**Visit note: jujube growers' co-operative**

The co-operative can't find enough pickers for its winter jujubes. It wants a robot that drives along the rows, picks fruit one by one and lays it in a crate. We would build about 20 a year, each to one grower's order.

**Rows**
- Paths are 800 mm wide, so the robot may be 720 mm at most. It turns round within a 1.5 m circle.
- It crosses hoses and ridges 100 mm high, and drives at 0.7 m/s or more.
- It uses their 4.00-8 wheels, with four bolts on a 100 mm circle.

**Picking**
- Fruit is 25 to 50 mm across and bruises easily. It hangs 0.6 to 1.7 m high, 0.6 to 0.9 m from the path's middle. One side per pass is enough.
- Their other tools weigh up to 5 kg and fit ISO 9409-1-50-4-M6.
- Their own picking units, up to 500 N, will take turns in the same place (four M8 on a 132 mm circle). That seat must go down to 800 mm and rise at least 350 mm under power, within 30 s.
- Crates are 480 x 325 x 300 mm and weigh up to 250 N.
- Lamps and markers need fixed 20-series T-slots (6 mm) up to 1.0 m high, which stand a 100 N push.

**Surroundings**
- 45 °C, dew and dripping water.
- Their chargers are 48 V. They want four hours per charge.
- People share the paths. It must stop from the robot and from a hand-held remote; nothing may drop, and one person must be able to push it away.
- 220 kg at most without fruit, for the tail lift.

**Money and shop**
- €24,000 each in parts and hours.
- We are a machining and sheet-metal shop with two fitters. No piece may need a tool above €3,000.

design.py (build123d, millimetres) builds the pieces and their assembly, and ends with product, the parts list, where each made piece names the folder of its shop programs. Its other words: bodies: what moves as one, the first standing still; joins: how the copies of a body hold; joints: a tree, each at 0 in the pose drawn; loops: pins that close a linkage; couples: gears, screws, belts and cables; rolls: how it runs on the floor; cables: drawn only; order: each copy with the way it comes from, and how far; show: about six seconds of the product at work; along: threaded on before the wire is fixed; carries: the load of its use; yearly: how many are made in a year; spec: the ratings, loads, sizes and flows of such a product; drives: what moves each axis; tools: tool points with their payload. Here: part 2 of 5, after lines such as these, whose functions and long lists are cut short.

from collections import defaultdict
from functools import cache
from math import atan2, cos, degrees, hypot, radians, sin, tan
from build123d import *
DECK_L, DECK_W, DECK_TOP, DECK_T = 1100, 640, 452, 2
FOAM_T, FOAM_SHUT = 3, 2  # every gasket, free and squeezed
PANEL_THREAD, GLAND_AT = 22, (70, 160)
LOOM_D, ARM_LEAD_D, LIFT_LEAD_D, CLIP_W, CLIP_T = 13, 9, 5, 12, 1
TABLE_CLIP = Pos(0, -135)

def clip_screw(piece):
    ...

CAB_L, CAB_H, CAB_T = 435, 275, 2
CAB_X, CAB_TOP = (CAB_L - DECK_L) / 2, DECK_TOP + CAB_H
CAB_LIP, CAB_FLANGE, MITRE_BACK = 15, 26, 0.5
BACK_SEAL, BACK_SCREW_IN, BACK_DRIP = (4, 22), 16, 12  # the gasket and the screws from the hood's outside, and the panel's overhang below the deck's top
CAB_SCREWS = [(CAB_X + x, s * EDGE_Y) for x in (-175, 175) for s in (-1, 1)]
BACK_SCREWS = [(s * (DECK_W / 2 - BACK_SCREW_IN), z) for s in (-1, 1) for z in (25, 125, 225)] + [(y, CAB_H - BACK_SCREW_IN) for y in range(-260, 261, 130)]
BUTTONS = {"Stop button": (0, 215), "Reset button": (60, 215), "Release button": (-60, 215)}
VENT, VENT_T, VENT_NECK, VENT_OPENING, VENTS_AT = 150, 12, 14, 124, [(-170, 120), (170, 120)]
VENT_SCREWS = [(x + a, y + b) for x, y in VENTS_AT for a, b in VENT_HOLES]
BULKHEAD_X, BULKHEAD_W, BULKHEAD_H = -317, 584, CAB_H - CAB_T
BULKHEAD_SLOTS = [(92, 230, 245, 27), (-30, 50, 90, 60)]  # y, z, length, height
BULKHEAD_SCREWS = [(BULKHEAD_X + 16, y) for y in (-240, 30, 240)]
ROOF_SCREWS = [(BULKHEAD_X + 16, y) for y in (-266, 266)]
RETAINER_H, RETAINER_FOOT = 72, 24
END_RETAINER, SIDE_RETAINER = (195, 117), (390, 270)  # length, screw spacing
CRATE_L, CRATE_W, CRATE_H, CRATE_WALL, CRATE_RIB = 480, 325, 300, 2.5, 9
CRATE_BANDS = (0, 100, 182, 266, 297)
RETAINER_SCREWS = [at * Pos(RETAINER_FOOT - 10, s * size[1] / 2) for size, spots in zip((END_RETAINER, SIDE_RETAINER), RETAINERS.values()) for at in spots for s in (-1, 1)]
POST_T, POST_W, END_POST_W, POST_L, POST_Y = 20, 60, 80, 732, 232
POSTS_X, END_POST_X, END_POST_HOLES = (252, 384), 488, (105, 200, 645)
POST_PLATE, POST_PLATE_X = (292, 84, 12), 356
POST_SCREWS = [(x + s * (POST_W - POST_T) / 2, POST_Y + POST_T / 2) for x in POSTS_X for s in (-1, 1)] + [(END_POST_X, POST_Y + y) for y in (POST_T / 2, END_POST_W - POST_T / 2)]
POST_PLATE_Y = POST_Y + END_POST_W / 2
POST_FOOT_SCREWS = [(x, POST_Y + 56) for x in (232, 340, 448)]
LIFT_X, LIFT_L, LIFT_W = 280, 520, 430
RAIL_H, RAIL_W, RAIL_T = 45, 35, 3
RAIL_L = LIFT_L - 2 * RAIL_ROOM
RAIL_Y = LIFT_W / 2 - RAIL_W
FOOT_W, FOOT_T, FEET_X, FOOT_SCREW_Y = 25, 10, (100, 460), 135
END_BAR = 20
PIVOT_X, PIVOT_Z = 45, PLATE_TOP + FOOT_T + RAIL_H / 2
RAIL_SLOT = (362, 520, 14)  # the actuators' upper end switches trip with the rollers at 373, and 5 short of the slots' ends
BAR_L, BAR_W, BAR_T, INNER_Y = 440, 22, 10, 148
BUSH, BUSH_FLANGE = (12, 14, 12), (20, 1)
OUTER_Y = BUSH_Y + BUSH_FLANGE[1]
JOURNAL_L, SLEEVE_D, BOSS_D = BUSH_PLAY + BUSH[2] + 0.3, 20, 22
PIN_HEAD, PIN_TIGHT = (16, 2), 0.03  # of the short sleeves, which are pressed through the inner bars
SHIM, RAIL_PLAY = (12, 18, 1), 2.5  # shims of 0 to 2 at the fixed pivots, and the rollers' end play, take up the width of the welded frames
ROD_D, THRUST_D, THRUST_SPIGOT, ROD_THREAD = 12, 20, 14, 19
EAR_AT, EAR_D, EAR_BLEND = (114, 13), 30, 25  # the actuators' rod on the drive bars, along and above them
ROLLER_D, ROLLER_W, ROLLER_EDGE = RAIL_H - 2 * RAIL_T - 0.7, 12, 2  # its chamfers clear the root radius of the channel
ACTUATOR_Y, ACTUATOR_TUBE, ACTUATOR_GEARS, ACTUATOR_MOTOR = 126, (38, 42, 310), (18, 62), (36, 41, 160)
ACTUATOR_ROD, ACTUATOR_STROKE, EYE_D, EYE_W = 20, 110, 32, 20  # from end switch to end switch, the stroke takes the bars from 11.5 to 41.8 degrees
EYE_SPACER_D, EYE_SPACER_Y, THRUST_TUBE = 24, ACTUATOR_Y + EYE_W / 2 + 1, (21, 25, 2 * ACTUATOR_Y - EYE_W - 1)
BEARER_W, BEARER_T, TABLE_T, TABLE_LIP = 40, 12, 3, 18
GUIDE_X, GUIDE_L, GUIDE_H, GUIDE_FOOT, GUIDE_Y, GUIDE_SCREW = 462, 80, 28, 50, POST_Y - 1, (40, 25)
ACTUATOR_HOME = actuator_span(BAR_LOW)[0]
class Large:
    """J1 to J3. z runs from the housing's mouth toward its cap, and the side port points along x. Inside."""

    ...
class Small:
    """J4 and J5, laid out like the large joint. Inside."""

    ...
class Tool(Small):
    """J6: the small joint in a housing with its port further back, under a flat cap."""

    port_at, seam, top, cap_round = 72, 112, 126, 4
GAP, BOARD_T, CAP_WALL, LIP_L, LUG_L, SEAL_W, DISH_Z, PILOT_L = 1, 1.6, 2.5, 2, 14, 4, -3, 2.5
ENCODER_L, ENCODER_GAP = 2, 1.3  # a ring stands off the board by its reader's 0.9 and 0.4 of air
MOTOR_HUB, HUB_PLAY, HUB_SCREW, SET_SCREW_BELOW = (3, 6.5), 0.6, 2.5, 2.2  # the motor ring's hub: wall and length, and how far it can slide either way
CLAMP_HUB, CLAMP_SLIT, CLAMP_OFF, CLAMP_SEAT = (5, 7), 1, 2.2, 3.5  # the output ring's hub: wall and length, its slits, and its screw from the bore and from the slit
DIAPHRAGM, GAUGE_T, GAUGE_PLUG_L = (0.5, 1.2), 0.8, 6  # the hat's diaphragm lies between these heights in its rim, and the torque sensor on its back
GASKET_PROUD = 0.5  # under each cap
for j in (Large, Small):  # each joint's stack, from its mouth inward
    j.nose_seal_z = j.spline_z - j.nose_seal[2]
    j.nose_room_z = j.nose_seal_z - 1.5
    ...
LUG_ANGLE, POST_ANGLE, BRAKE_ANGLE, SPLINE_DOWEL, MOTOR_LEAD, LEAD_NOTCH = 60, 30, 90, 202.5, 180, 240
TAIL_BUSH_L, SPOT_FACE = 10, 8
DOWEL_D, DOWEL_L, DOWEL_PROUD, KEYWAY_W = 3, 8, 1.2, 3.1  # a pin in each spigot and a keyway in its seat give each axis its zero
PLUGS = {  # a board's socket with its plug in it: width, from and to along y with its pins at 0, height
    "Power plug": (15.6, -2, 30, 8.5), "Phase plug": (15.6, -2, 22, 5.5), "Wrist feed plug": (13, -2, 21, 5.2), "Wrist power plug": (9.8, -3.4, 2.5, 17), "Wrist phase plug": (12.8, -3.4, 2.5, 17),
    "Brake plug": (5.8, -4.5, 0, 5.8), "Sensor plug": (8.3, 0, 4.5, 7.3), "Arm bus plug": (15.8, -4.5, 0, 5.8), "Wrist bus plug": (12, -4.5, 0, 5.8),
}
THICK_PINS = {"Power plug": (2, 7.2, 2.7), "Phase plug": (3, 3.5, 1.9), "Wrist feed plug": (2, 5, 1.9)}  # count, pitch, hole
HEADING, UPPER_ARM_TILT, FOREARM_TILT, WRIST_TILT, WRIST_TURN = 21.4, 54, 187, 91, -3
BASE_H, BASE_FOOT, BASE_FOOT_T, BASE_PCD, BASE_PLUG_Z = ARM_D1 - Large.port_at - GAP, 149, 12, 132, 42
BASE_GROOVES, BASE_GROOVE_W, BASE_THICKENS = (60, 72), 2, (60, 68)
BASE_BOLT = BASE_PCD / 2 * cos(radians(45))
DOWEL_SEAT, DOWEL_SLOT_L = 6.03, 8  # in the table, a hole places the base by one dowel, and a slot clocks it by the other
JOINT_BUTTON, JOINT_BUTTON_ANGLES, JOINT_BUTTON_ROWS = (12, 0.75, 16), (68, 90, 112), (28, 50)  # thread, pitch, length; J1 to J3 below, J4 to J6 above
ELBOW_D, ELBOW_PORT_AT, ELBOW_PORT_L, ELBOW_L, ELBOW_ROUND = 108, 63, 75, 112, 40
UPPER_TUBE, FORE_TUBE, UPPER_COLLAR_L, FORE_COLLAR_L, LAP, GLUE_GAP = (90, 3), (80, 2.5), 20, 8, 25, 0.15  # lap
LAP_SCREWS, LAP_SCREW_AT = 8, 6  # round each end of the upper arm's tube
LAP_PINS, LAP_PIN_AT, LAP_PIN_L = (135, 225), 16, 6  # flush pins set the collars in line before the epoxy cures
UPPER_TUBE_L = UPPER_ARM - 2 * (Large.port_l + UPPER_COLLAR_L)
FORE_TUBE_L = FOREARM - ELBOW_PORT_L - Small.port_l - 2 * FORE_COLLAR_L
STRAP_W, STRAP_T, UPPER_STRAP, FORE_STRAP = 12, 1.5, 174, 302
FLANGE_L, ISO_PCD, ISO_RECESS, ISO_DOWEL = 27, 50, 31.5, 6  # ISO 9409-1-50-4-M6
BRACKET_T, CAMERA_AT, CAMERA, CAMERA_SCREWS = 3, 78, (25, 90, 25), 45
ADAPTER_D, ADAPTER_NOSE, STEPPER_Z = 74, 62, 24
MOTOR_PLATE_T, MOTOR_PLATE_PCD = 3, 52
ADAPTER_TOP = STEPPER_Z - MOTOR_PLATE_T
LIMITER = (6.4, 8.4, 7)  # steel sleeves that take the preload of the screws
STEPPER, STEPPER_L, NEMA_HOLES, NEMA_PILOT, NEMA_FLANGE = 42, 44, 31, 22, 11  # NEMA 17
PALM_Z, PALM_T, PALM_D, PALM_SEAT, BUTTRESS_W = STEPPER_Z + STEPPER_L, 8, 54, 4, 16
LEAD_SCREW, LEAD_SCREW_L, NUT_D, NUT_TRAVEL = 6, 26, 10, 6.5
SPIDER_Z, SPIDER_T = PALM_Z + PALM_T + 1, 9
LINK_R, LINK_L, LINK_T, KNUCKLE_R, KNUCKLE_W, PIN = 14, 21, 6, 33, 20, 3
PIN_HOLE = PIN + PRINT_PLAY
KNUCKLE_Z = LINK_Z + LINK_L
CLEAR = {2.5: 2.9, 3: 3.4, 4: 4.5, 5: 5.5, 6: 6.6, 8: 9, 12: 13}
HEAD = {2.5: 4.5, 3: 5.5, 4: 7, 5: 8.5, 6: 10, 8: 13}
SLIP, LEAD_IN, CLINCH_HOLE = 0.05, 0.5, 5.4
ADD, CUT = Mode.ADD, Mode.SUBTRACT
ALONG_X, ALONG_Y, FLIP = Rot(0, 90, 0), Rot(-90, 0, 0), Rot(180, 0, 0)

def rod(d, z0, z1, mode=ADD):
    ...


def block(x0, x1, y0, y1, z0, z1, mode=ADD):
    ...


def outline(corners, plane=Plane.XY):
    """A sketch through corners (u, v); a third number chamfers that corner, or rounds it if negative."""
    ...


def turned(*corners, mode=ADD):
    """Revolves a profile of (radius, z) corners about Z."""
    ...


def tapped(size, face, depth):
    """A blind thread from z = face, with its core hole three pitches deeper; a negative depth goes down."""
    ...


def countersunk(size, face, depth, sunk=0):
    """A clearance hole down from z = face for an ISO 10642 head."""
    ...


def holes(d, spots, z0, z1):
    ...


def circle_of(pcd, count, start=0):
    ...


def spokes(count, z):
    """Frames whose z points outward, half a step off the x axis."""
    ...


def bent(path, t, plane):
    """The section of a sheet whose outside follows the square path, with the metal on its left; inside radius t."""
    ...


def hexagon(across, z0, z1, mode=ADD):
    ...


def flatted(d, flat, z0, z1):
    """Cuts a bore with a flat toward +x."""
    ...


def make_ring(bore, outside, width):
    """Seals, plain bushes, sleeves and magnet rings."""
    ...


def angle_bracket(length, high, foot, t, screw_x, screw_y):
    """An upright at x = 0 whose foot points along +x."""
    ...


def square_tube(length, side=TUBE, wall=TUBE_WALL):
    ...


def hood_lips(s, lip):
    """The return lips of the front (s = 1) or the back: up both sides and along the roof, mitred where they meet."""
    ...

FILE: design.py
@cache
def make_hood():
    """Seam sealant closes the mitres and the four corners of the roof."""
    half, end, t = DECK_W / 2, CAB_L / 2, CAB_T
    with BuildPart() as hood:
        extrude(bent([(half, 30), (half, CAB_H), (-half, CAB_H), (-half, 30)], t, Plane.YZ), end - 2 * t, both=True)
        for s in (-1, 1):
            with Locations(Rot(0, 0, 90 - 90 * s)):
                foot = bent([(half - CAB_FLANGE, 0), (half, 0), (half, 30)], t, Plane.YZ)
                add(extrude(foot, end - 2 * t, both=True, mode=Mode.PRIVATE))
        add(hood_lips(1, CAB_LIP))  # they stiffen the open front
        add(hood_lips(-1, CAB_FLANGE))  # the wider ones take the panel and its gasket
        holes(CLINCH_HOLE, [(x - CAB_X, y) for x, y in CAB_SCREWS], 0, t)
        holes(CLINCH_HOLE, RETAINER_SCREWS, CAB_H - t, CAB_H)
        holes(CLEAR[4], [(x - CAB_X, y) for x, y in ROOF_SCREWS], CAB_H - t, CAB_H)
        holes(CLINCH_HOLE, [Pos(-end, y, z) * ALONG_X for y, z in BACK_SCREWS], 0, t)
    return hood.part


@cache
def make_back_panel():
    with BuildPart() as panel:
        with BuildSketch():
            with Locations((0, (CAB_H - BACK_DRIP) / 2)):
                RectangleRounded(DECK_W, CAB_H + BACK_DRIP, 4)
            with Locations(*VENTS_AT):
                RectangleRounded(VENT_OPENING, VENT_OPENING, 8, mode=CUT)
        extrude(amount=CAB_T)
        holes(CLEAR[4], BACK_SCREWS, 0, CAB_T)
        holes(CLINCH_HOLE, VENT_SCREWS, 0, CAB_T)
        holes(PANEL_THREAD + 0.3, BUTTONS.values(), 0, CAB_T)
    return panel.part


@cache
def make_back_gasket():  # along the roof and down both sides; the panel's foot laps the deck's edge, and drains
    (wide, high), (narrow, low) = ((DECK_W / 2 - inset, CAB_H - inset) for inset in BACK_SEAL)
    with BuildPart() as gasket:
        extrude(outline([(-wide, 0), (-narrow, 0), (-narrow, low, -10), (narrow, low, -10), (narrow, 0), (wide, 0), (wide, high), (-wide, high)]), FOAM_T)
        holes(CLEAR[4], BACK_SCREWS, 0, FOAM_T)
    return gasket.part


@cache
def make_bulkhead():
    t, half = CAB_T, BULKHEAD_W / 2
    with BuildPart() as wall:
        extrude(bent([(CAB_FLANGE, BULKHEAD_H), (0, BULKHEAD_H), (0, 0), (CAB_FLANGE, 0)], t, Plane.XZ), half, both=True)
        with BuildSketch(Plane.YZ):
            for y, z, length, height in BULKHEAD_SLOTS:
                with Locations((y, z)):
                    RectangleRounded(length, height, 4)
        extrude(amount=t, mode=CUT)
        holes(CLEAR[4], [(x - BULKHEAD_X, y) for x, y in BULKHEAD_SCREWS], 0, t)
        holes(CLINCH_HOLE, [(x - BULKHEAD_X, y) for x, y in ROOF_SCREWS], BULKHEAD_H - t, BULKHEAD_H)
    return wall.part


@cache
def make_end_retainer():
    with BuildPart() as retainer:
        angle_bracket(END_RETAINER[0], RETAINER_H, RETAINER_FOOT, CAB_T, RETAINER_FOOT - 10, END_RETAINER[1] / 2)
    return retainer.part


@cache
def make_side_retainer():
    with BuildPart() as retainer:
        angle_bracket(SIDE_RETAINER[0], RETAINER_H, RETAINER_FOOT, CAB_T, RETAINER_FOOT - 10, SIDE_RETAINER[1] / 2)
    return retainer.part


@cache
def make_crate():
    inset = 2 * CRATE_RIB
    with BuildPart() as crate:
        with BuildSketch():
            RectangleRounded(CRATE_W - inset, CRATE_L - inset, 14)
        extrude(amount=CRATE_H)
        with BuildSketch(*[Plane.XY.offset(z) for z in CRATE_BANDS]):
            RectangleRounded(CRATE_W, CRATE_L, 22)
        extrude(amount=3)
        for low, across, along in ((0, (38, 112, 140), (40, 215)), (CRATE_BANDS[3], (12,), (105, 160))):  # ribs, and those of the rim
            with Locations(*[(s * x, 0) for x in across for s in (-1, 1)]):
                block(-1.5, 1.5, -CRATE_L / 2, CRATE_L / 2, low, CRATE_H)
            with Locations(*[(0, s * y) for y in along for s in (-1, 1)]):
                block(-CRATE_W / 2, CRATE_W / 2, -1.5, 1.5, low, CRATE_H)
        with BuildSketch(Plane.XY.offset(3)):
            RectangleRounded(CRATE_W - inset - 2 * CRATE_WALL, CRATE_L - inset - 2 * CRATE_WALL, 12)
        extrude(amount=CRATE_H, mode=CUT)
        with BuildSketch(Plane.XZ):
            with Locations((0, 248)):
                RectangleRounded(66, 26, 8)  # hand holes
        extrude(amount=CRATE_L, both=True, mode=CUT)
        with Locations(*[(s * x, 0, z) for s in (-1, 1) for x in (51, 67, 83, 99) for z in (78, 122, 162, 246)]):
            Box(7, CRATE_L, 28, mode=CUT)
        with Locations(*[(0, s * y, z) for s in (-1, 1) for y in (9, 27, *range(56, 201, 18)) for z in (58, 142, 225)]):
            Box(CRATE_W, 7, 66, mode=CUT)
    return crate.part


def post_section(width, side_slot=False):
    """20 series profile with smooth wide faces: a 6 mm T-slot in each edge, two M6 screw ports, a void between them."""
    half, port = width / 2, (width - POST_T) / 2
    slot = [(0.5, -3.1), (-1.8, -3.1), (-1.8, -5.5), (-3.2, -5.5), (-5.8, -2.8), (-5.8, 2.8), (-3.2, 5.5), (-1.8, 5.5), (-1.8, 3.1), (0.5, 3.1)]
    mouths = [Pos(half, 0), Pos(-half, 0) * Rot(0, 0, 180)] + [Pos(port, -POST_T / 2) * Rot(0, 0, -90)] * side_slot
    tee = outline(slot)
    with BuildSketch() as section:
        Rectangle(width, POST_T)
        chamfer(section.vertices(), 1)
        with Locations(*mouths):
            add(tee, mode=CUT)
        Rectangle(2 * port - 15, POST_T - 4, mode=CUT)
        with Locations((-port, 0), (port, 0)):
            Circle(2.5, mode=CUT)
    return section.sketch


def post(width, side_slot=False):
    extrude(post_section(width, side_slot), POST_L)
    for z in (0, POST_L - 18):
        holes(6, [(s * (width - POST_T) / 2, 0) for s in (-1, 1)], z, z + 18)


@cache
def make_post():
    with BuildPart() as profile:
        post(POST_W)
    return profile.part


END_POST_SPOTS = [Pos((END_POST_W - POST_T) / 2, -POST_T / 2, z) * ALONG_Y for z in END_POST_HOLES]  # through its side slot


@cache
def make_end_post():
    with BuildPart() as profile:
        post(END_POST_W, side_slot=True)
        holes(CLEAR[5], END_POST_SPOTS, 0, POST_T)
    return profile.part


def post_plate(screw_side):
    """screw_side: the face that the screws of the posts are sunk in."""
    length, width, t = POST_PLATE
    with BuildSketch() as sketch:
        RectangleRounded(length, width, 2)
    extrude(sketch.sketch, t / 2, both=True)
    with Locations(*[Pos(x - POST_PLATE_X, y - POST_PLATE_Y) * screw_side for x, y in POST_SCREWS]):
        countersunk(6, t / 2, t)


@cache
def make_post_cap():
    with BuildPart() as plate:
        post_plate(Location())
    return plate.part


@cache
def make_post_foot():
    with BuildPart() as plate:
        post_plate(FLIP)
        holes(CLEAR[6], [(x - POST_PLATE_X, y - POST_PLATE_Y) for x, y in POST_FOOT_SCREWS], -POST_PLATE[2] / 2, POST_PLATE[2] / 2)
    return plate.part


# ================================================================ scissor lift
@cache
def make_rail():
    """The web's back lies on z = 0, and the origin on the fixed pivot."""
    start, h, (first, last, width) = LIFT_X - RAIL_L / 2 - PIVOT_X, RAIL_H / 2, RAIL_SLOT
    with BuildPart() as rail:
        block(start, start + RAIL_L, -h, h, 0, RAIL_W)
        block(start, start + RAIL_L, RAIL_T - h, h - RAIL_T, RAIL_T, RAIL_W, CUT)
        with BuildSketch():
            Circle(BUSH[1] / 2)
            with Locations(((first + last) / 2 - PIVOT_X, 0)):
                SlotOverall(last - first, width)
        extrude(amount=RAIL_T, mode=CUT)
    return rail.part


@cache
def make_pivot_boss():
    length = BUSH[2] - BUSH_FLANGE[1] - RAIL_T
    with BuildPart() as boss:
        turned((BUSH[1] / 2, 0), (BOSS_D / 2, 0), (BOSS_D / 2, length, LEAD_IN), (BUSH[1] / 2, length, LEAD_IN))
    return boss.part


@cache
def make_lift_foot():
    with BuildPart() as foot:
        block(-FOOT_W / 2, FOOT_W / 2, -LIFT_W / 2, LIFT_W / 2, 0, FOOT_T)
        holes(CLEAR[8], [(0, -FOOT_SCREW_Y), (0, FOOT_SCREW_Y)], 0, FOOT_T)
    return foot.part


@cache
def make_end_bar():
    with BuildPart() as bar:
        square_tube(2 * RAIL_Y, END_BAR)
        rod(4, 0, END_BAR / 2, CUT)  # vent for welding
    return bar.part


@cache
def make_bearer():
    with BuildPart() as bar:
        block(-BEARER_W / 2, BEARER_W / 2, -LIFT_W / 2, LIFT_W / 2, 0, BEARER_T)
        holes(8, [(0, -BASE_BOLT), (0, BASE_BOLT)], 0, BEARER_T)
    return bar.part


GUIDE_SCREWS = [(GUIDE_X - LIFT_X + s * GUIDE_SCREW[1], GUIDE_Y - GUIDE_SCREW[0]) for s in (-1, 1)]
TABLE_SCREWS = GUIDE_SCREWS + [tuple((TABLE_CLIP * clip_screw("Loom clip")).position)[:2]]


@cache
def make_table():
    """Its top lies on z = 0."""
    t, x, y = TABLE_T, LIFT_L / 2 + TABLE_T, LIFT_W / 2 + 2 * TABLE_T
    with BuildPart() as table:
        extrude(bent([(y, -TABLE_LIP), (y, 0), (-y, 0), (-y, -TABLE_LIP)], t, Plane.YZ), x - 2 * t, both=True)
        extrude(bent([(x, -TABLE_LIP), (x, 0), (-x, 0), (-x, -TABLE_LIP)], t, Plane.XZ), y - 2 * t - 1, both=True)
        holes(CLEAR[8], circle_of(BASE_PCD, 4, 45), -t, 0)
        holes(DOWEL_SEAT, [(0, -BASE_PCD / 2)], -t, 0)
        with BuildSketch():
            with Locations((0, BASE_PCD / 2)):
                SlotOverall(DOWEL_SLOT_L, DOWEL_SEAT, rotation=90)
        extrude(amount=-t, mode=CUT)
        holes(CLINCH_HOLE, TABLE_SCREWS, -t, 0)
    return table.part


@cache
def make_guide_angle():
    with BuildPart() as guide:
        angle_bracket(GUIDE_L, GUIDE_H, GUIDE_FOOT, CAB_T, *GUIDE_SCREW)
    return guide.part


def scissor_bar(bores):
    """Lies along x from its first pin, with its middle plane on z = 0."""
    with BuildSketch() as sketch:
        with Locations((BAR_L / 2, 0)):
            SlotCenterToCenter(BAR_L, BAR_W)
    extrude(sketch.sketch, BAR_T / 2, both=True)
    for k, d in enumerate(bores):
        holes(d, [(k * BAR_L / 2, 0)], -BAR_T / 2, BAR_T / 2)


BOLT_FIT = 8.2


@cache
def make_inner_bar():
    with BuildPart() as bar:
        scissor_bar([BOLT_FIT, BUSH[0], BUSH[0]])
    return bar.part


@cache
def make_thrust_bar():
    with BuildPart() as bar:
        scissor_bar([BUSH[0], BUSH[0], THRUST_SPIGOT])
    return bar.part


@cache
def make_outer_bar():
    with BuildPart() as bar:
        scissor_bar([BOLT_FIT, BUSH[1], BUSH[1]])
    return bar.part


@cache
def make_drive_bar():
    along, above = EAR_AT
    with BuildPart() as bar:
        scissor_bar([BUSH[1], BUSH[1], BOLT_FIT])
        with Locations(EAR_AT):
            rod(EAR_D, -BAR_T / 2, BAR_T / 2)
        fillet(bar.edges().filter_by(Axis.Z).filter_by(lambda e: abs(e.center().Y - BAR_W / 2) < 0.01 and abs(e.center().X - along) < BAR_W), EAR_BLEND)
        holes(THRUST_SPIGOT, [EAR_AT], -BAR_T / 2, BAR_T / 2)
    return bar.part


def tie_rod(half, *steps):
    """steps: the corners of the upper half of its profile."""
    turned((0, half), *steps, *[(p[0], -p[1], *p[2:]) for p in steps[::-1]], (0, -half))
    tapped(8, half, -ROD_THREAD)
    tapped(8, -half, ROD_THREAD)


@cache
def make_inner_rod():
    with BuildPart() as tie:
        tie_rod(INNER_Y, (ROD_D / 2, INNER_Y, 0.3))
    return tie.part


@cache
def make_knee_rod():
    half = INNER_Y - PIN_HEAD[1]
    with BuildPart() as tie:
        tie_rod(half, (ROD_D / 2, half, 0.3))
    return tie.part


@cache
def make_outer_rod():
    with BuildPart() as tie:
        tie_rod(OUTER_Y, (ROD_D / 2, OUTER_Y, 0.3))
    return tie.part


def thrust_rod(half):
    """Plain where it bends; a spigot in each bar takes the shear, and ends short of the bar's face, so that the bolt draws the shoulder tight."""
    spigot, end = (THRUST_SPIGOT - 0.03) / 2, half + BAR_T - 0.5
    tie_rod(end, (spigot, end, LEAD_IN), (spigot, half), (THRUST_D / 2, half, LEAD_IN))


@cache
def make_lower_thrust_rod():
    with BuildPart() as tie:
        thrust_rod(INNER_Y)
    return tie.part


@cache
def make_upper_thrust_rod():
    with BuildPart() as tie:
        thrust_rod(OUTER_Y)
    return tie.part


EYE_BORE = THRUST_D + 0.1


def eye_spacer(half):  # keeps an actuator's eye against the tube on its rod
    length, bore = half - EYE_SPACER_Y, THRUST_D / 2 + 0.1
    turned((bore, 0, 0.3), (EYE_SPACER_D / 2, 0, 0.3), (EYE_SPACER_D / 2, length, 0.3), (bore, length, 0.3))


def make_thrust_tube():
    return make_ring(*THRUST_TUBE)


@cache
def make_lower_eye_spacer():
    with BuildPart() as spacer:
        eye_spacer(INNER_Y)
    return spacer.part


@cache
def make_upper_eye_spacer():
    with BuildPart() as spacer:
        eye_spacer(OUTER_Y)
    return spacer.part


OUTER_REACH = RAIL_Y - BUSH_FLANGE[1] - SHIM[2] - OUTER_Y - BAR_T
INNER_REACH = RAIL_Y - BUSH_FLANGE[1] - SHIM[2] - INNER_Y - BAR_T
RAIL_JOURNAL = SHIM[2] + BUSH_FLANGE[1] + RAIL_T + RAIL_PLAY + ROLLER_W
JOURNAL_R = (BUSH[0] - SLIP) / 2


def pivot_sleeve(reach):
    """A journal in a rail, which a bolt clamps to its bar on a spacer of this length."""
    top = reach + RAIL_JOURNAL
    turned((BOLT_FIT / 2, 0), (SLEEVE_D / 2, 0, 0.3), (SLEEVE_D / 2, reach - 0.2, 0.3), (JOURNAL_R, reach - 0.2), (JOURNAL_R, top, 0.3), (BOLT_FIT / 2, top))


@cache
def make_short_sleeve():
    """A hollow pin through the inner bar, whose outer face is z = 0: it carries the shear, and the bolt none."""
    head, seat, back = PIN_HEAD[0] / 2, (BUSH[0] + PIN_TIGHT) / 2, -BAR_T - PIN_HEAD[1]
    with BuildPart() as sleeve:
        turned((BOLT_FIT / 2, back), (head, back, 0.3), (head, -BAR_T), (seat, -BAR_T), (seat, -1), (JOURNAL_R, -0.5), (JOURNAL_R, JOURNAL_L, 0.3), (BOLT_FIT / 2, JOURNAL_L))
    return sleeve.part


@cache
def make_middle_sleeve():
    with BuildPart() as sleeve:
        pivot_sleeve(OUTER_REACH)
    return sleeve.part


@cache
def make_long_sleeve():
    with BuildPart() as sleeve:
        pivot_sleeve(INNER_REACH)
    return sleeve.part


@cache
def make_bush():
    (bore, outside, length), (flange, flange_t) = BUSH, BUSH_FLANGE
    with BuildPart() as bush:
        turned((bore / 2, 0.1), (flange / 2, 0.1), (flange / 2, flange_t), (outside / 2, flange_t), (outside / 2, length), (bore / 2, length))
    return bush.part


@cache
def make_roller():
    with BuildPart() as roller:
        turned((BUSH[0] / 2, 0, 0.3), (ROLLER_D / 2, 0, ROLLER_EDGE), (ROLLER_D / 2, ROLLER_W, ROLLER_EDGE), (BUSH[0] / 2, ROLLER_W, 0.3))
    return roller.part


@cache
def make_actuator():
    """Points along z from its rear eye, whose pin lies along y; the motor lies toward +y."""
    (wide, thick, length), (low, high), (motor, motor_y, motor_end) = ACTUATOR_TUBE, ACTUATOR_GEARS, ACTUATOR_MOTOR
    with BuildPart() as case:
        with BuildSketch(Plane.XY.offset(low)):
            with Locations((0, motor_y / 2)):
                RectangleRounded(thick + 2, motor_y + wide + 2, 8)
        extrude(amount=high - low)
        with BuildSketch(Plane.XY.offset(high)):
            RectangleRounded(thick, wide, 6)
        extrude(amount=length - high)
        with Locations((0, motor_y)):
            rod(motor, high, motor_end)
        block(-EYE_D / 2, EYE_D / 2, -EYE_W / 2, EYE_W / 2, 0, low)
        with Locations(ALONG_Y):
            rod(EYE_D, -EYE_W / 2, EYE_W / 2)
            rod(EYE_BORE, -EYE_W / 2, EYE_W / 2, CUT)
        rod(ACTUATOR_ROD + 0.2, high + 20, length, CUT)
    return case.part


@cache
def make_actuator_rod():
    """The origin lies in its eye."""
    inside = ACTUATOR_HOME - ACTUATOR_GEARS[1] - 20
    with BuildPart() as ram:
        rod(ACTUATOR_ROD, -inside, 0)
        with Locations(ALONG_Y):
            rod(EYE_D, -EYE_W / 2, EYE_W / 2)
            rod(EYE_BORE, -EYE_W, EYE_W, CUT)
    return ram.part


# ================================================================ arm joints
def port_frame(length, height):
    """On the face of a side port: z points out of it, x along the barrel."""
    return Plane((length, 0, height), (0, 0, 1), (1, 0, 0)).location


def port_body(j, length, height, stock=0):
    """Neck and collar of a side port."""
    flare = [(j.neck / 2, -14), (j.collar / 2, -10)] if j.collar > j.neck else []
    with BuildPart() as port:
        turned((0, -length), (j.neck / 2, -length), *flare, (j.collar / 2, stock), (0, stock))
    return port_frame(length, height) * port.part


def socket(j, outside):
    """Cuts, below z = 0, the seat for a spigot of this joint size, its keyway, and the holes of its radial screws."""
    r = j.spigot / 2
    with BuildPart() as seat:
        turned((0, -j.spigot_l), (r, -j.spigot_l), (r, -LEAD_IN), (r + LEAD_IN, 0), (0, 0))
        with BuildSketch():
            with Locations((r - 2, 0)):
                SlotCenterToCenter(2 * (keyway_end(j) - r + 2), KEYWAY_W)
        extrude(amount=-keyway_depth(j))
    with Locations(*spokes(j.count, -j.spigot_l / 2)):
        countersunk(j.screw, outside / 2, outside / 2 - r + 1, sunk=0.3)
    add(seat.part, mode=CUT)


def keyway_end(j):
    return j.spigot / 2 + 1


def keyway_depth(j):
    return j.spigot_l / 2 + DOWEL_D - 0.5


def blended(barrel, port, size):
    """Barrel and port as one body, with a blend where they meet."""
    with BuildPart() as tee:
        add(barrel)
        add(port)
        fillet(tee.edges().filter_by(lambda e: e.geom_type not in (GeomType.LINE, GeomType.CIRCLE)), size)
    return tee.part


@cache
def housing_skin(j, stock=0):
    """The outside of a joint housing; stock is what the casting has on its three faces."""
    with BuildPart() as barrel:
        with Locations(Rot(0, 0, 180)):
            rod(j.d, -stock, j.seam + stock)
    return blended(barrel.part, port_body(j, j.port_l, j.port_at, stock), j.blend)

@cache
def housing_room(j, stock=0):
    """The cored inside: reducer bore, screw ring, the room round the motor with its three cap lugs, and the port."""
    ring, room, end = j.ring_z + j.ring_w, j.d / 2 - j.wall, j.seam + stock
    with BuildPart() as port:
        with Locations(port_frame(j.port_l, j.port_at)):
            rod(j.spigot - 4, -j.port_l, stock)
        rod(j.d, -stock, ring, CUT)
    with BuildPart() as core:
        seat, bore = j.bore / 2 - stock, j.can / 2 + 0.5 - stock
        turned((0, -stock), (seat, -stock), (seat, j.ring_z - stock, -stock), (bore, j.ring_z - stock), (bore, ring), (room, ring, -2), (room, end), (0, end))
        add(port.part)
        with PolarLocations(j.lug_r, 3, LUG_ANGLE):
            rod(j.lug_d, j.seam - LUG_L, end, CUT)
            block(0, j.d / 2 - j.lug_r, -j.lug_d / 2, j.lug_d / 2, j.seam - LUG_L, end, CUT)
    return core.part


def ring_screws(j):
    return circle_of(j.outer_pcd, j.outer_count, 180 / j.outer_count)


def rim_screws(j):
    return circle_of(j.inner_pcd, j.inner_count, 180 / j.inner_count if j is Large else 0)


def spline_dowel(j):
    return circle_of(j.dowel_pcd, 1, SPLINE_DOWEL)


def sensor_way(j, turn=0):
    """The torque sensor's lead runs inside the wall of the motor's can."""
    return circle_of(j.can_pcd, 1, LEAD_NOTCH - turn)


def joint_housing(j):
    with BuildPart() as housing:
        add(housing_skin(j))
        add(housing_room(j), mode=CUT)
        turned((0, 0), (j.bore / 2 + LEAD_IN, 0), (j.bore / 2, LEAD_IN), (0, LEAD_IN), mode=CUT)
        rod(j.tail, j.seam - LIP_L, j.seam, CUT)
        holes(j.screw, ring_screws(j), j.ring_z, j.ring_z + j.ring_w + 2)
        holes(3, circle_of(2 * j.lug_r, 3, LUG_ANGLE), j.seam - LUG_L, j.seam)
        with Locations(port_frame(j.port_l, j.port_at)):
            socket(j, j.collar)
    return housing.part


def cap_screw_l(j):
    return {Large: 20, Small: 30, Tool: 16}[j]


def joint_cap(j):
    """The housing's end is z = 0. A lip centres it, and its three posts stop on the lugs when the foam is squeezed by a third, which takes some 50 N."""
    r, high, lip, w = j.d / 2, j.top - j.seam, j.tail / 2 - 0.25, CAP_WALL
    seat, roof, wall = cap_screw_l(j) - LIP_L - 6, high - w + 0.5, r - w + 0.5
    with BuildPart() as web:
        extrude(outline([(j.lug_r, FOAM_T), (wall, FOAM_T), (wall, roof, w - 0.5 - j.cap_round), (j.lug_r, roof)], Plane.XZ), w, both=True)
    with BuildPart() as cap:
        turned((0, high), (r, high, -j.cap_round), (r, FOAM_SHUT, 0.4), (lip, FOAM_SHUT), (lip, 0.3 - LIP_L), (lip - 1.5, 0.3 - LIP_L), (lip - 1.5, 3.5), (r - w, 5.5),
               (r - w, high - w, -(j.cap_round - w)), (0, high - w))
        with PolarLocations(0, 3, LUG_ANGLE):
            add(web.part)
        with PolarLocations(j.lug_r, 3, LUG_ANGLE):
            rod(j.lug_d - 0.5, -LIP_L, roof)
            rod(CLEAR[3], -LIP_L, high, CUT)
            rod(5.9, seat, high, CUT)
        with BuildSketch(Plane.XY.offset(high)):
            SlotOverall(0.68 * j.d, 0.26 * j.d, rotation=90)
        extrude(amount=-0.6, mode=CUT)
    return cap.part


def cap_gasket(j):
    return make_ring(j.tail, j.d + 2 * GASKET_PROUD, FOAM_T)


def spigot_pin(z):
    """Its z points outward, toward the keyway."""
    return Pos(0, 0, z) * ALONG_X


def spigot_holes(j, z, bore):
    holes(j.screw, spokes(j.count, z), bore / 2 - 1, j.spigot / 2)
    holes(DOWEL_D, [spigot_pin(z)], bore / 2 - 1, j.spigot / 2)


def output_flange(j):
    """It is screwed through the circular spline to the bearing's inner ring, on flange sealant. A rim centres it, a dowel clocks it, and it holds the seal on the rotor's nose.
    The track of the housing's lip seal is hard anodised, which brings it up to size."""
    r, end, pilot, bore = (j.spigot - SLIP) / 2, -GAP - j.spigot_l, j.spline_d / 2, j.hollow_d / 2
    face, seal, seat = j.spline_z, (j.seal_seat - SLIP) / 2, j.nose_seal[1] / 2
    step = [(r, -GAP), (seal, -GAP)] if j.seal_seat < j.spigot else []
    with BuildPart() as flange:
        turned((j.dish / 2, end, LEAD_IN), (r, end, LEAD_IN), *step, (seal, face + PILOT_L, 1), (pilot, face + PILOT_L, LEAD_IN), (pilot, face), (seat, face, 0.3), (seat, j.nose_seal_z), (seat - 1, j.nose_seal_z),
               (seat - 1, j.nose_room_z), (bore, j.nose_room_z), (bore, DISH_Z, 0.3), (j.dish / 2, DISH_Z, -0.8))
        holes(CLEAR[j.screw], rim_screws(j), DISH_Z, face)
        if j is Large:
            holes(SPOT_FACE, rim_screws(j), end, DISH_Z)
        holes(DOWEL_D, spline_dowel(j), DISH_Z, face)
        spigot_holes(j, j.port_screw_z, j.dish)
    return flange.part


def hollow_shaft(j):
    """Carries the cables, and the output's angle back through the board to its encoder; its head end is pressed into the flange, and its tail is plain."""
    r, bore, head, seat, end = j.hollow_d / 2, j.hollow_bore / 2, DISH_Z - 1.5, j.nose_room_z, j.output_encoder_z + ENCODER_L + CLAMP_HUB[1]
    with BuildPart() as shaft:
        turned((bore, head, 0.8), (r + 1.5, head), (r + 1.5, DISH_Z), (r + j.hollow_tight / 2, DISH_Z), (r + j.hollow_tight / 2, seat), (r - 0.03, seat + 0.5), (r - 0.03, end, 0.3), (bore, end, 0.3))
    return shaft.part


def motor_housing(j):
    """It shares the housing's bore with the reducer, on flange sealant, and is screwed tight while the rotor turns slowly, which centres it on the gear. Its nose holds the rotor's seal."""
    r, can, stator, ball, c = (j.bore - SLIP) / 2, j.can / 2, j.stator_d / 2 + 0.025, (j.ball[1] - j.ball_tight) / 2, LEAD_IN
    nose, nose_z, seat, shoulder = j.ball[1] / 2 + 3, j.rotor_seal_z - 0.5, j.rotor_seal[1] / 2, j.rotor_seal_z + j.rotor_seal[2]
    with BuildPart() as housing:
        turned((seat - 1, shoulder), (seat, shoulder), (seat, nose_z, c), (nose, nose_z, c), (nose, j.web_z), (r, j.web_z, c), (r, j.ring_z, c), (can, j.ring_z), (can, j.plate_z, c), (stator, j.plate_z, c),
               (stator, j.stator_z), (stator - 2, j.stator_z), (stator - 2, j.stator_z - 1), (ball, j.stator_z - 1, 0.3), (ball, j.front_ball_z), (seat - 1, j.front_ball_z))
        holes(CLEAR[j.screw], ring_screws(j), j.web_z, j.ring_z)
        holes(CLEAR[j.can_screw], sensor_way(j), j.web_z, j.plate_z)
        with Locations(*circle_of(j.can_pcd, 6, POST_ANGLE)):
            tapped(j.can_screw, j.plate_z, -8)
    return housing.part


def lead_slot(j):
    return j.lead_d + 1


def rear_plate(j):
    """The motor's lead is laid into the open slot toward +x with its plug on."""
    r, pilot, ball, c = j.can / 2, j.stator_d / 2, (j.ball[1] - j.ball_tight) / 2, LEAD_IN
    floor = j.rear_ball_z + j.ball[2] + 0.1
    with BuildPart() as plate:
        turned((ball, j.rear_ball_z, 0.3), (pilot, j.rear_ball_z, c), (pilot, j.plate_z), (r, j.plate_z, 0.3), (r, j.brake_z, 0.3), (ball - 2, j.brake_z), (ball - 2, floor), (ball, floor))
        holes(CLEAR[j.can_screw], circle_of(j.can_pcd, 6, POST_ANGLE) + sensor_way(j, MOTOR_LEAD), j.plate_z, j.brake_z)
        with BuildSketch(Plane.XY.offset(j.rear_ball_z)):
            SlotCenterPoint((r, 0), (j.lead_r, 0), lead_slot(j))
        extrude(amount=j.brake_z - j.rear_ball_z, mode=CUT)
    return plate.part


def shaft_flats(j):
    """Where the wave generator sits, and the brake's hub with the encoder ring."""
    return [(j.spline_z + 1, j.bearing_z + 2), (j.brake_z + 0.5, j.encoder_z - HUB_PLAY)]


def rotor_shaft(j, stock=0):
    """Its front is hardened and ground for the two seals; stock is what the lathe leaves there."""
    end, seat, magnet, bore = j.shaft_end / 2, j.ball[0] / 2 + 0.005, j.magnet_bore / 2 - 0.025, j.shaft_bore / 2
    (front, _), (_, rear) = shaft_flats(j)
    collar, nose, tip = j.stator_z + 2, j.nose_seal[0] / 2 + stock, j.nose_room_z + 0.7
    with BuildPart() as shaft:
        turned((bore, tip), (nose, tip, LEAD_IN), (nose, front), (end + stock, front, 0.3), (end + stock, j.front_ball_z - 1), (seat, j.front_ball_z), (seat, j.stator_z - 1), (magnet, j.stator_z - 1), (magnet, j.stator_z),
               (magnet + 1.5, j.stator_z), (magnet + 1.5, collar), (magnet, collar), (magnet, j.rear_ball_z, 0.3), (seat, j.rear_ball_z), (seat, j.rear_ball_z + j.ball[2], 0.3), (end, j.rear_ball_z + j.ball[2]),
               (end, rear, 0.3), (bore, rear, 0.3))
        for z0, z1 in shaft_flats(j):
            block(end - j.flat, end + stock, -end, end, z0, z1, CUT)
    return shaft.part


def board_notches(j):
    """Open ways round its edge, for the arm cable's plugs and for the leads of motor and brake: angle, from radius, width."""
    return [(0, *j.port_notch), (LEAD_NOTCH, *j.lead_notch)]


def joint_board(j):
    with BuildPart() as board:
        with BuildSketch():
            Circle(j.board_d / 2)
            Circle(j.board_hole / 2, mode=CUT)
            with PolarLocations(j.lug_r + 1, 3, LUG_ANGLE):
                Circle(j.lug_d / 2 + 2.5, mode=CUT)
            for angle, start, width in board_notches(j):
                with Locations(*circle_of(2 * start + 20, 1, angle)):
                    RectangleRounded(20, width, 3, mode=CUT)
        extrude(amount=BOARD_T)
        holes(j.can_screw + 0.2, circle_of(j.can_pcd, 3, POST_ANGLE), 0, BOARD_T)
        for use, (piece, *_) in j.sockets.items():
            if piece in THICK_PINS:
                count, pitch, d = THICK_PINS[piece]
                holes(d, [socket_place(j, use) * Pos((k - (count - 1) / 2) * pitch, 0, -j.board_top) for k in range(count)], 0, BOARD_T)
    return board.part


def socket_place(j, use):
    _, r, angle, turn = j.sockets[use]
    return circle_of(2 * r, 1, angle)[0] * Pos(0, 0, j.board_top) * Rot(0, 0, turn)


@cache
def make_large_housing():
    return joint_housing(Large)


@cache
def make_small_housing():
    return joint_housing(Small)


@cache
def make_tool_housing():
    return joint_housing(Tool)


@cache
def make_large_cap():
    return joint_cap(Large)


@cache
def make_small_cap():
    return joint_cap(Small)


@cache
def make_tool_cap():
    return joint_cap(Tool)


@cache
def make_large_output_flange():
    return output_flange(Large)


@cache
def make_small_output_flange():
    return output_flange(Small)


@cache
def make_large_hollow_shaft():
    return hollow_shaft(Large)


@cache
def make_small_hollow_shaft():
    return hollow_shaft(Small)


def make_large_cap_gasket():
    return cap_gasket(Large)


def make_small_cap_gasket():
    return cap_gasket(Small)


@cache
def make_large_motor_housing():
    return motor_housing(Large)


@cache
def make_small_motor_housing():
    return motor_housing(Small)


@cache
def make_large_rear_plate():
    return rear_plate(Large)


@cache
def make_small_rear_plate():
    return rear_plate(Small)


@cache
def make_large_rotor_shaft():
    return rotor_shaft(Large)


@cache
def make_small_rotor_shaft():
    return rotor_shaft(Small)


@cache
def make_large_joint_board():
    return joint_board(Large)


@cache
def make_small_joint_board():
    return joint_board(Small)


# ---------------------------------------------------------------- bought parts of a joint, each drawn where it sits
@cache
def make_output_outer_ring(j):
    with BuildPart() as ring:
        turned((j.bearing_split / 2, j.bearing_z), (j.bore / 2 - 0.01, j.bearing_z, 0.3), (j.bore / 2 - 0.01, j.hat_z), (j.bearing_split / 2, j.hat_z))
        holes(CLEAR[j.screw], ring_screws(j), j.bearing_z, j.hat_z)
    return ring.part


@cache
def make_output_inner_ring(j):
    with BuildPart() as ring:
        rod(j.bearing_split - 0.1, j.bearing_z, j.hat_z - 0.5)
        rod(j.cup_d + 2, j.bearing_z, j.hat_z, CUT)
        holes(j.screw, rim_screws(j), j.bearing_z, j.bearing_z + 3.2 * j.screw)
    return ring.part


@cache
def make_circular_spline(j):
    """The unit's maker centres it and the flexspline on the bearing."""
    with BuildPart() as ring:
        turned((j.cup_d / 2 + 0.2, j.spline_z), (j.spline_d / 2 - 0.01, j.spline_z, 0.3), (j.spline_d / 2 - 0.01, j.bearing_z), (j.cup_d / 2 + 0.2, j.bearing_z))
        holes(CLEAR[j.screw], rim_screws(j), j.spline_z, j.bearing_z)
        holes(DOWEL_D + 0.04, spline_dowel(j), j.spline_z, j.spline_z + DOWEL_L / 2 + 1)
    return ring.part


@cache
def make_flexspline(j):
    r, rim, split, mouth = j.cup_d / 2, j.bore / 2 - 0.01, j.bearing_split / 2, j.spline_z + 1
    front, back = (j.hat_z + z for z in DIAPHRAGM)
    with BuildPart() as hat:
        turned((r - 1, mouth), (r, mouth), (r, front), (split, front), (split, j.hat_z), (rim, j.hat_z), (rim, j.web_z, 0.3), (split, j.web_z), (split, back), (r - 1, back))
        holes(CLEAR[j.screw], ring_screws(j), j.hat_z, j.web_z)
    return hat.part


@cache
def make_wave_generator(j):
    z0, z1 = shaft_flats(j)[0]
    with BuildPart() as cam:
        rod(j.cup_d - 2.2, z0, z1)
        flatted(j.shaft_end + SLIP / 2, j.flat, z0, z1)
    return cam.part


@cache
def make_torque_sensor(j):
    """Strain gauges and their amplifier, potted on the hat's diaphragm, which carries the torque and none of the arm's bending. The lead leaves through a plug that seals its hole."""
    with BuildPart() as film:
        rod(j.bearing_split - 1, j.sensor_z, j.sensor_z + GAUGE_T)
        rod(j.cup_d + 2, j.sensor_z, j.sensor_z + GAUGE_T, CUT)
        with Locations(*sensor_way(j)):
            rod(CLEAR[j.can_screw], j.sensor_z, j.web_z + GAUGE_PLUG_L)
    return film.part


@cache
def make_stator(j):
    r, bore, z0, z1 = j.stator_d / 2, j.stator_bore / 2, j.stator_z, j.stator_z + j.stator_l
    with BuildPart() as stator:
        turned((bore + 1, z0), (r, z0), (r, z1 - 3), (r - 1, z1 - 3), (r - 1, z1, -1), (bore + 1, z1, -1), (bore + 1, z1 - 3), (bore, z1 - 3), (bore, z0 + 3), (bore + 1, z0 + 3))
    return stator.part


def make_magnet_ring(j):
    return make_ring(j.magnet_bore, j.stator_bore - 0.8, j.stator_l - 4)


BRAKE_EAR, BRAKE_HUB_L, BRAKE_DISC = 3, 8, (2, 5.5)  # the disc lies between these heights


@cache
def make_brake(j):
    top, ear, (low, high) = j.brake_z + j.brake_l, j.can - j.can_pcd, BRAKE_DISC
    with BuildPart() as brake:
        rod(j.brake_d, j.brake_z, top)
        with PolarLocations(j.can_pcd / 2, 3, BRAKE_ANGLE):
            rod(ear, j.brake_z, j.brake_z + BRAKE_EAR)
            block((j.brake_d - j.can_pcd) / 2 - 1, 0, -ear / 2, ear / 2, j.brake_z, j.brake_z + BRAKE_EAR)
            rod(CLEAR[j.can_screw], j.brake_z, top, CUT)
        rod(j.brake_d - 4, j.brake_z + low - 0.1, j.brake_z + high + 0.1, CUT)
        rod(j.brake_hub / cos(radians(30)) + 1, j.brake_z, top, CUT)
    return brake.part


@cache
def make_brake_hub(j):
    z = shaft_flats(j)[1][0]
    with BuildPart() as hub:
        hexagon(j.brake_hub, z, z + BRAKE_HUB_L)
        flatted(j.shaft_end + SLIP / 2, j.flat, z, z + BRAKE_HUB_L)
    return hub.part


@cache
def make_brake_disc(j):
    """It slides on the hub's hexagon, so that the springs clamp both its faces; drawn released."""
    low, high = (j.brake_z + z for z in BRAKE_DISC)
    with BuildPart() as disc:
        rod(j.brake_d - 5, low, high)
        hexagon(j.brake_hub + 0.08, low, high, CUT)
    return disc.part


def motor_hub_screw(j):
    """On the floor of the rotor's flat, pointing outward."""
    return Pos(j.shaft_end / 2 - j.flat, 0, j.encoder_z - SET_SCREW_BELOW) * ALONG_X


@cache
def make_motor_encoder(j):
    """Its tracks face the board's underside. It slides on the rotor's end, is set by a gauge laid across the pillars, and held by a set screw on the flat."""
    z, hub, low, r, bore = j.encoder_z, j.shaft_end / 2 + MOTOR_HUB[0], j.encoder_z - MOTOR_HUB[1], j.encoder_d / 2, j.board_hole / 2
    with BuildPart() as ring:
        turned((bore, low), (hub, low), (hub, z), (r, z), (r, z + ENCODER_L), (bore, z + ENCODER_L))
        flatted(j.shaft_end + SLIP / 2, j.flat, low, z)
        holes(HUB_SCREW, [motor_hub_screw(j)], -1, hub)
    return ring.part


def clamp_screw(j):
    """Across the slit of the output ring's hub, pointing toward the side port."""
    return Pos(0, j.hollow_d / 2 + CLAMP_OFF, j.output_encoder_z + ENCODER_L + (CLAMP_SLIT + CLAMP_HUB[1]) / 2) * ALONG_X


@cache
def make_output_encoder(j):
    """Its tracks face the board's top. It slides on the hollow shaft, is set on a feeler gauge laid on its reader, and held by its slit collar."""
    z, hub, r, bore = j.output_encoder_z, j.hollow_d / 2 + CLAMP_HUB[0], j.encoder_d / 2, j.hollow_d / 2
    back, top = z + ENCODER_L, z + ENCODER_L + CLAMP_HUB[1]
    with BuildPart() as ring:
        turned((bore, z, 0.3), (r, z), (r, back), (hub, back), (hub, top, LEAD_IN), (bore, top))
        block(-hub, hub, 0, hub, back, back + CLAMP_SLIT, CUT)
        block(-CLAMP_SLIT / 2, CLAMP_SLIT / 2, 0, hub, back, top, CUT)
        with Locations(clamp_screw(j)):
            rod(HUB_SCREW, -hub, 0, CUT)
            rod(CLEAR[HUB_SCREW], 0, hub, CUT)
            rod(HEAD[HUB_SCREW] + 0.3, CLAMP_SEAT, hub, CUT)
    return ring.part


@cache
def make_plug(piece):  # socket and plug as one block
    width, y0, y1, high = PLUGS[piece]
    with BuildPart() as plug:
        block(-width / 2, width / 2, y0, y1, 0, high)
    return plug.part


def post_stud(j):
    return j.brake_z - j.plate_z + 6


@cache
def make_board_post(j):
    """Hexagon pillar with a stud, standing on z = 0."""
    with BuildPart() as pillar:
        hexagon(2 * j.can_screw - 0.5, 0, j.post_l)
        rod(j.can_screw, -post_stud(j), 0)
        rod(j.can_screw, j.post_l - 7, j.post_l, CUT)
    return pillar.part


# ================================================================ arm links
BASE_PLUG = Rot(0, 0, 180 + HEADING) * Pos(0, 0, BASE_PLUG_Z) * ALONG_X
BASE_PLUG_THREAD = 20
JOINT_BUTTONS = [Rot(0, 0, angle) * Pos(Large.d / 2, 0, z) * ALONG_X for z in JOINT_BUTTON_ROWS for angle in JOINT_BUTTON_ANGLES]


@cache
def make_arm_base():
    r, room = Large.d / 2, Large.spigot / 2 - 2
    with BuildPart() as base:
        turned((r - 5, 0, LEAD_IN), (BASE_FOOT / 2, 0, LEAD_IN), (BASE_FOOT / 2, BASE_FOOT_T, 1), (r, BASE_FOOT_T, -1), (r, BASE_H, 0.4), (room, BASE_H), (room, BASE_THICKENS[1]), (r - 5, BASE_THICKENS[0]))
        for z in BASE_GROOVES:
            turned((r - 1, z), (r, z), (r, z + BASE_GROOVE_W), (r - 1, z + BASE_GROOVE_W), mode=CUT)
        holes(CLEAR[8], circle_of(BASE_PCD, 4, 45), 0, BASE_FOOT_T)
        holes(6, circle_of(BASE_PCD, 2, 90), 0, BASE_FOOT_T)
        with Locations(BASE_PLUG):
            rod(BASE_PLUG_THREAD, 0, r, CUT)
        holes(JOINT_BUTTON[0], JOINT_BUTTONS, -10, 0)
        with Locations((0, 0, BASE_H)):
            socket(Large, Large.d)
    return base.part


@cache
def make_base_plug():
    """Screw-in socket with its angled hood latched on; z points away from the base, x down."""
    with BuildPart() as plug:
        block(-49, 22, -14, 14, 0, 34)
        fillet(plug.edges().filter_by(Axis.Z), 5)
        chamfer(plug.edges().group_by(Axis.Z)[-1], 2)
        rod(BASE_PLUG_THREAD, -8, 0)
    return plug.part


@cache
def make_joint_button():  # its cap lies below its rim, so that nothing presses it by chance
    d, _, length = JOINT_BUTTON
    with BuildPart() as button:
        turned((0, -length), (d / 2, -length, LEAD_IN), (d / 2, 0), (8.5, 0), (8.5, 4, 1), (5.5, 4), (5.5, 2), (5, 2), (5, 3, LEAD_IN), (0, 3))
    return button.part


def elbow_barrel(r, z0, z1, corner, root=0):
    with BuildPart() as barrel:
        turned((0, z0), (r, z0, -root), (r, z1, -corner), (0, z1))
    return Rot(0, 0, 180) * barrel.part


@cache
def elbow_skin(stock=0):
    return blended(elbow_barrel(ELBOW_D / 2, -stock, ELBOW_L, ELBOW_ROUND), port_body(Small, ELBOW_PORT_L, ELBOW_PORT_AT, stock), 6)


@cache
def elbow_room(stock=0):
    with BuildPart() as core:
        add(elbow_barrel(ELBOW_D / 2 - Large.wall, Large.spigot_l + 8, ELBOW_L - Large.wall, ELBOW_ROUND - Large.wall, 3))
        rod(Large.spigot - 4, -stock, Large.spigot_l + 8)
        with Locations(port_frame(ELBOW_PORT_L, ELBOW_PORT_AT)):
            rod(Small.spigot - 4, -ELBOW_PORT_L, stock)
    return core.part


@cache
def make_elbow():
    with BuildPart() as elbow:
        add(elbow_skin())
        add(elbow_room(), mode=CUT)
        with Locations(FLIP):
            socket(Large, ELBOW_D)
        with Locations(port_frame(ELBOW_PORT_L, ELBOW_PORT_AT)):
            socket(Small, Small.collar)
    return elbow.part


def lap_pins(z):
    return [Rot(0, 0, angle) * spigot_pin(z) for angle in LAP_PINS]


def tube_end(j, tube, length, *shape, screwed=False):
    """Its spigot enters a port below z = 0; the tube is pinned and bonded over the other end. shape: the outside between them."""
    r, lap, bore, end = (j.spigot - SLIP) / 2, tube[0] / 2 - tube[1] - GLUE_GAP, j.dish / 2 - 1, 0.2 - j.spigot_l
    screws_z, rib = length + LAP_SCREW_AT, lap - 5.5
    inside = [(lap - 2.5, screws_z + 7), (rib, screws_z + 4), (rib, screws_z - 4), (bore, screws_z - 7)] if screwed else [(lap - 2.5, 8), (bore, 3)]
    turned((bore, end, LEAD_IN), (r, end, LEAD_IN), (r, 0), *shape, (tube[0] / 2, length), (lap, length), (lap, length + LAP, 1), (lap - 2.5, length + LAP), *inside)
    spigot_holes(j, -j.spigot_l / 2, 2 * bore)
    holes(DOWEL_D, lap_pins(length + LAP_PIN_AT), lap - 4, lap)
    if screwed:
        holes(3, spokes(LAP_SCREWS, screws_z), rib - 1, lap)


@cache
def make_upper_arm_collar():
    r = Large.collar / 2
    with BuildPart() as collar:
        tube_end(Large, UPPER_TUBE, UPPER_COLLAR_L, (r, 0), (r, 4, -8), (UPPER_TUBE[0] / 2, UPPER_COLLAR_L - 4, -12), screwed=True)
    return collar.part


@cache
def make_forearm_collar():
    with BuildPart() as collar:
        tube_end(Small, FORE_TUBE, FORE_COLLAR_L, (Small.collar / 2, 0), (FORE_TUBE[0] / 2, FORE_COLLAR_L / 2))
    return collar.part


def tube_pins(length):
    return lap_pins(LAP_PIN_AT) + lap_pins(length - LAP_PIN_AT)


def link_tube(d, wall, length):
    rod(d, 0, length)
    rod(d - 2 * wall, 0, length, CUT)
    holes(DOWEL_D, tube_pins(length), d / 2 - wall - 1, d / 2)


TUBE_SCREWS = spokes(LAP_SCREWS, LAP_SCREW_AT) + spokes(LAP_SCREWS, UPPER_TUBE_L - LAP_SCREW_AT)


@cache
def make_upper_arm_tube():
    d, wall = UPPER_TUBE
    with BuildPart() as tube:
        link_tube(d, wall, UPPER_TUBE_L)
        with Locations(*TUBE_SCREWS):
            countersunk(3, d / 2, wall + 1, sunk=0.3)
    return tube.part


@cache
def make_forearm_tube():
    with BuildPart() as tube:
        link_tube(*FORE_TUBE, FORE_TUBE_L)
    return tube.part


@cache
def make_strap(d):
    """Round a tube of this diameter and the loom that lies on it toward +x."""
    def hull(grown):
        r, loom, far = d / 2 + grown, LOOM_D / 2 + 0.5 + grown, (d + LOOM_D) / 2 + 0.5
        c = (r - loom) / far
        s = (1 - c * c) ** 0.5
        with BuildSketch() as sketch:
            Circle(r)
            with Locations((far, 0)):
                Circle(loom)
            Polygon((r * c, r * s), (r * c, -r * s), (far + loom * c, -loom * s), (far + loom * c, loom * s), align=None)
        return sketch.sketch

    with BuildPart() as strap:
        extrude(hull(STRAP_T), STRAP_W / 2, both=True)
        extrude(hull(0), STRAP_W / 2, both=True, mode=CUT)
    return strap.part


# ================================================================ tool flange, camera and gripper
TOOL_SOCKET = Pos(0, 0, -11) * Rot(0, 0, 180) * ALONG_X


@cache
def make_tool_flange():
    """Its face lies on z = 0."""
    r = Small.d / 2
    with BuildPart() as flange:
        turned((ISO_RECESS / 2, 0, LEAD_IN), (r, 0, 1), (r, -FLANGE_L, LEAD_IN), (ISO_RECESS / 2, -FLANGE_L))
        with Locations(Pos(0, 0, -FLANGE_L) * FLIP):
            socket(Small, Small.d)
        holes(6, circle_of(ISO_PCD, 4, 45), -FLANGE_L, 0)
        holes(ISO_DOWEL, circle_of(ISO_PCD, 1), -FLANGE_L, 0)
        with Locations(TOOL_SOCKET):
            rod(8, 0, r, CUT)
    return flange.part


@cache
def make_tool_socket():
    with BuildPart() as plug:
        turned((0, -23), (4, -23), (4, 0), (6, 0), (6, 8, 1), (0, 8))
    return plug.part


CAMERA_HOLES = [(CAMERA_AT, s * CAMERA_SCREWS / 2) for s in (-1, 1)]


@cache
def make_camera_bracket():
    low, high, half = CAMERA_AT - 9, CAMERA_AT + 9, CAMERA_SCREWS / 2 + 8
    with BuildPart() as bracket:
        rod(ADAPTER_D, 0, BRACKET_T)
        extrude(outline([(0, -14), (low, -14, -4), (low, -half, -4), (high, -half, -4), (high, half, -4), (low, half, -4), (low, 14, -4), (0, 14)]), BRACKET_T)
        rod(ISO_RECESS, 0, BRACKET_T, CUT)
        holes(CLEAR[6], circle_of(ISO_PCD, 4, 45), 0, BRACKET_T)
        holes(ISO_DOWEL + 0.2, circle_of(ISO_PCD, 1), 0, BRACKET_T)
        holes(CLEAR[3], CAMERA_HOLES, 0, BRACKET_T)
    return bracket.part


@cache
def make_camera():
    high, wide, deep = CAMERA
    with BuildPart() as camera:
        with BuildSketch():
            SlotOverall(wide, high, rotation=90)
        extrude(amount=deep)
        fillet(camera.edges().group_by(Axis.Z)[0], 3)
        holes(8, [(0, y) for y in (-32, -17, 12, 32)], deep - 1, deep)  # lenses and projector
        holes(3, [(0, y) for _, y in CAMERA_HOLES], 0, 5)
    return camera.part


STEPPER_SCREWS, PLATE_SCREWS = circle_of(NEMA_HOLES / cos(radians(45)), 4, 45), circle_of(MOTOR_PLATE_PCD, 4)


@cache
def make_gripper_adapter():
    with BuildPart() as adapter:
        turned((8, BRACKET_T), (ADAPTER_D / 2, BRACKET_T), (ADAPTER_D / 2, 13, -12), (ADAPTER_NOSE / 2 + 1, ADAPTER_TOP), (8, ADAPTER_TOP))
        holes(LIMITER[1] + 0.1, circle_of(ISO_PCD, 4, 45), BRACKET_T, ADAPTER_TOP)
        holes(HEAD[6] + 0.8, circle_of(ISO_PCD, 4, 45), BRACKET_T + LIMITER[2], ADAPTER_TOP)
        holes(ISO_DOWEL + 0.2, circle_of(ISO_PCD, 1), BRACKET_T, BRACKET_T + 5)
        holes(4, PLATE_SCREWS, ADAPTER_TOP - 8, ADAPTER_TOP)
    return adapter.part


@cache
def make_motor_plate():
    """The motor's back lies on z = 0, and longer tie screws hold it there in place of its own.."""
    with BuildPart() as plate:
        rod(ADAPTER_NOSE, 0, MOTOR_PLATE_T)
        holes(CLEAR[3], PLATE_SCREWS, 0, MOTOR_PLATE_T)
        with Locations(*STEPPER_SCREWS):
            countersunk(3, MOTOR_PLATE_T, MOTOR_PLATE_T, sunk=0.1)
    return plate.part


@cache
def make_stepper():
    with BuildPart() as motor:
        with BuildSketch():
            Rectangle(STEPPER, STEPPER)
            Circle(PALM_D / 2, mode=Mode.INTERSECT)
        extrude(amount=STEPPER_L)
        rod(NEMA_PILOT, STEPPER_L, STEPPER_L + 2)
        rod(LEAD_SCREW + 0.1, 8, STEPPER_L + 2, CUT)
        holes(CLEAR[3], STEPPER_SCREWS, 0, STEPPER_L - NEMA_FLANGE)
        holes(3, STEPPER_SCREWS, 0, STEPPER_L)
    return motor.part


@cache
def make_lead_screw():
    with BuildPart() as screw:
        rod(LEAD_SCREW, 8, STEPPER_L + LEAD_SCREW_L)
    return screw.part


def pin_holes(d, spots, reach):
    """Holes across a gripper piece, at (radius, z)."""
    holes(d, [Pos(r, 0, z) * ALONG_Y for r, z in spots], -reach, reach)


@cache
def make_palm():
    top, neck, inner, outer = PALM_Z + PALM_T, KNUCKLE_Z - 8, KNUCKLE_R - 4, KNUCKLE_R + 4
    with BuildPart() as column:
        buttress = [(PALM_D / 2 - 6, PALM_Z), (outer - 5, PALM_Z), (outer, top), (outer, neck), (inner - 1, neck), (PALM_D / 2 - 2, top), (PALM_D / 2 - 6, top)]
        extrude(outline(buttress, Plane.XZ), BUTTRESS_W / 2, both=True)
        extrude(outline([(outer, neck), (outer, KNUCKLE_Z + 4, -3.9), (inner, KNUCKLE_Z + 4, -3.9), (inner, neck)], Plane.XZ), LINK_T / 2, both=True)
        pin_holes(PIN_HOLE, [(KNUCKLE_R, KNUCKLE_Z)], LINK_T)
    with BuildPart() as palm:
        rod(PALM_D, PALM_Z, top)
        with PolarLocations(0, 3):
            add(column.part)
        rod(NEMA_PILOT + 0.3, PALM_Z, PALM_Z + 2.3, CUT)
        rod(LEAD_SCREW + 2, PALM_Z, top, CUT)
        turned((NUT_D / 2 + 0.5, top), (NUT_D / 2 + 3, top), (NUT_D / 2 + 3, SPIDER_Z), (NUT_D / 2 + 0.5, SPIDER_Z))  # stop for the spider
        holes(CLEAR[3], STEPPER_SCREWS, PALM_Z, top)
        holes(HEAD[3] + 0.6, STEPPER_SCREWS, PALM_Z + PALM_SEAT, top)
    return palm.part


SPIDER_W = 14
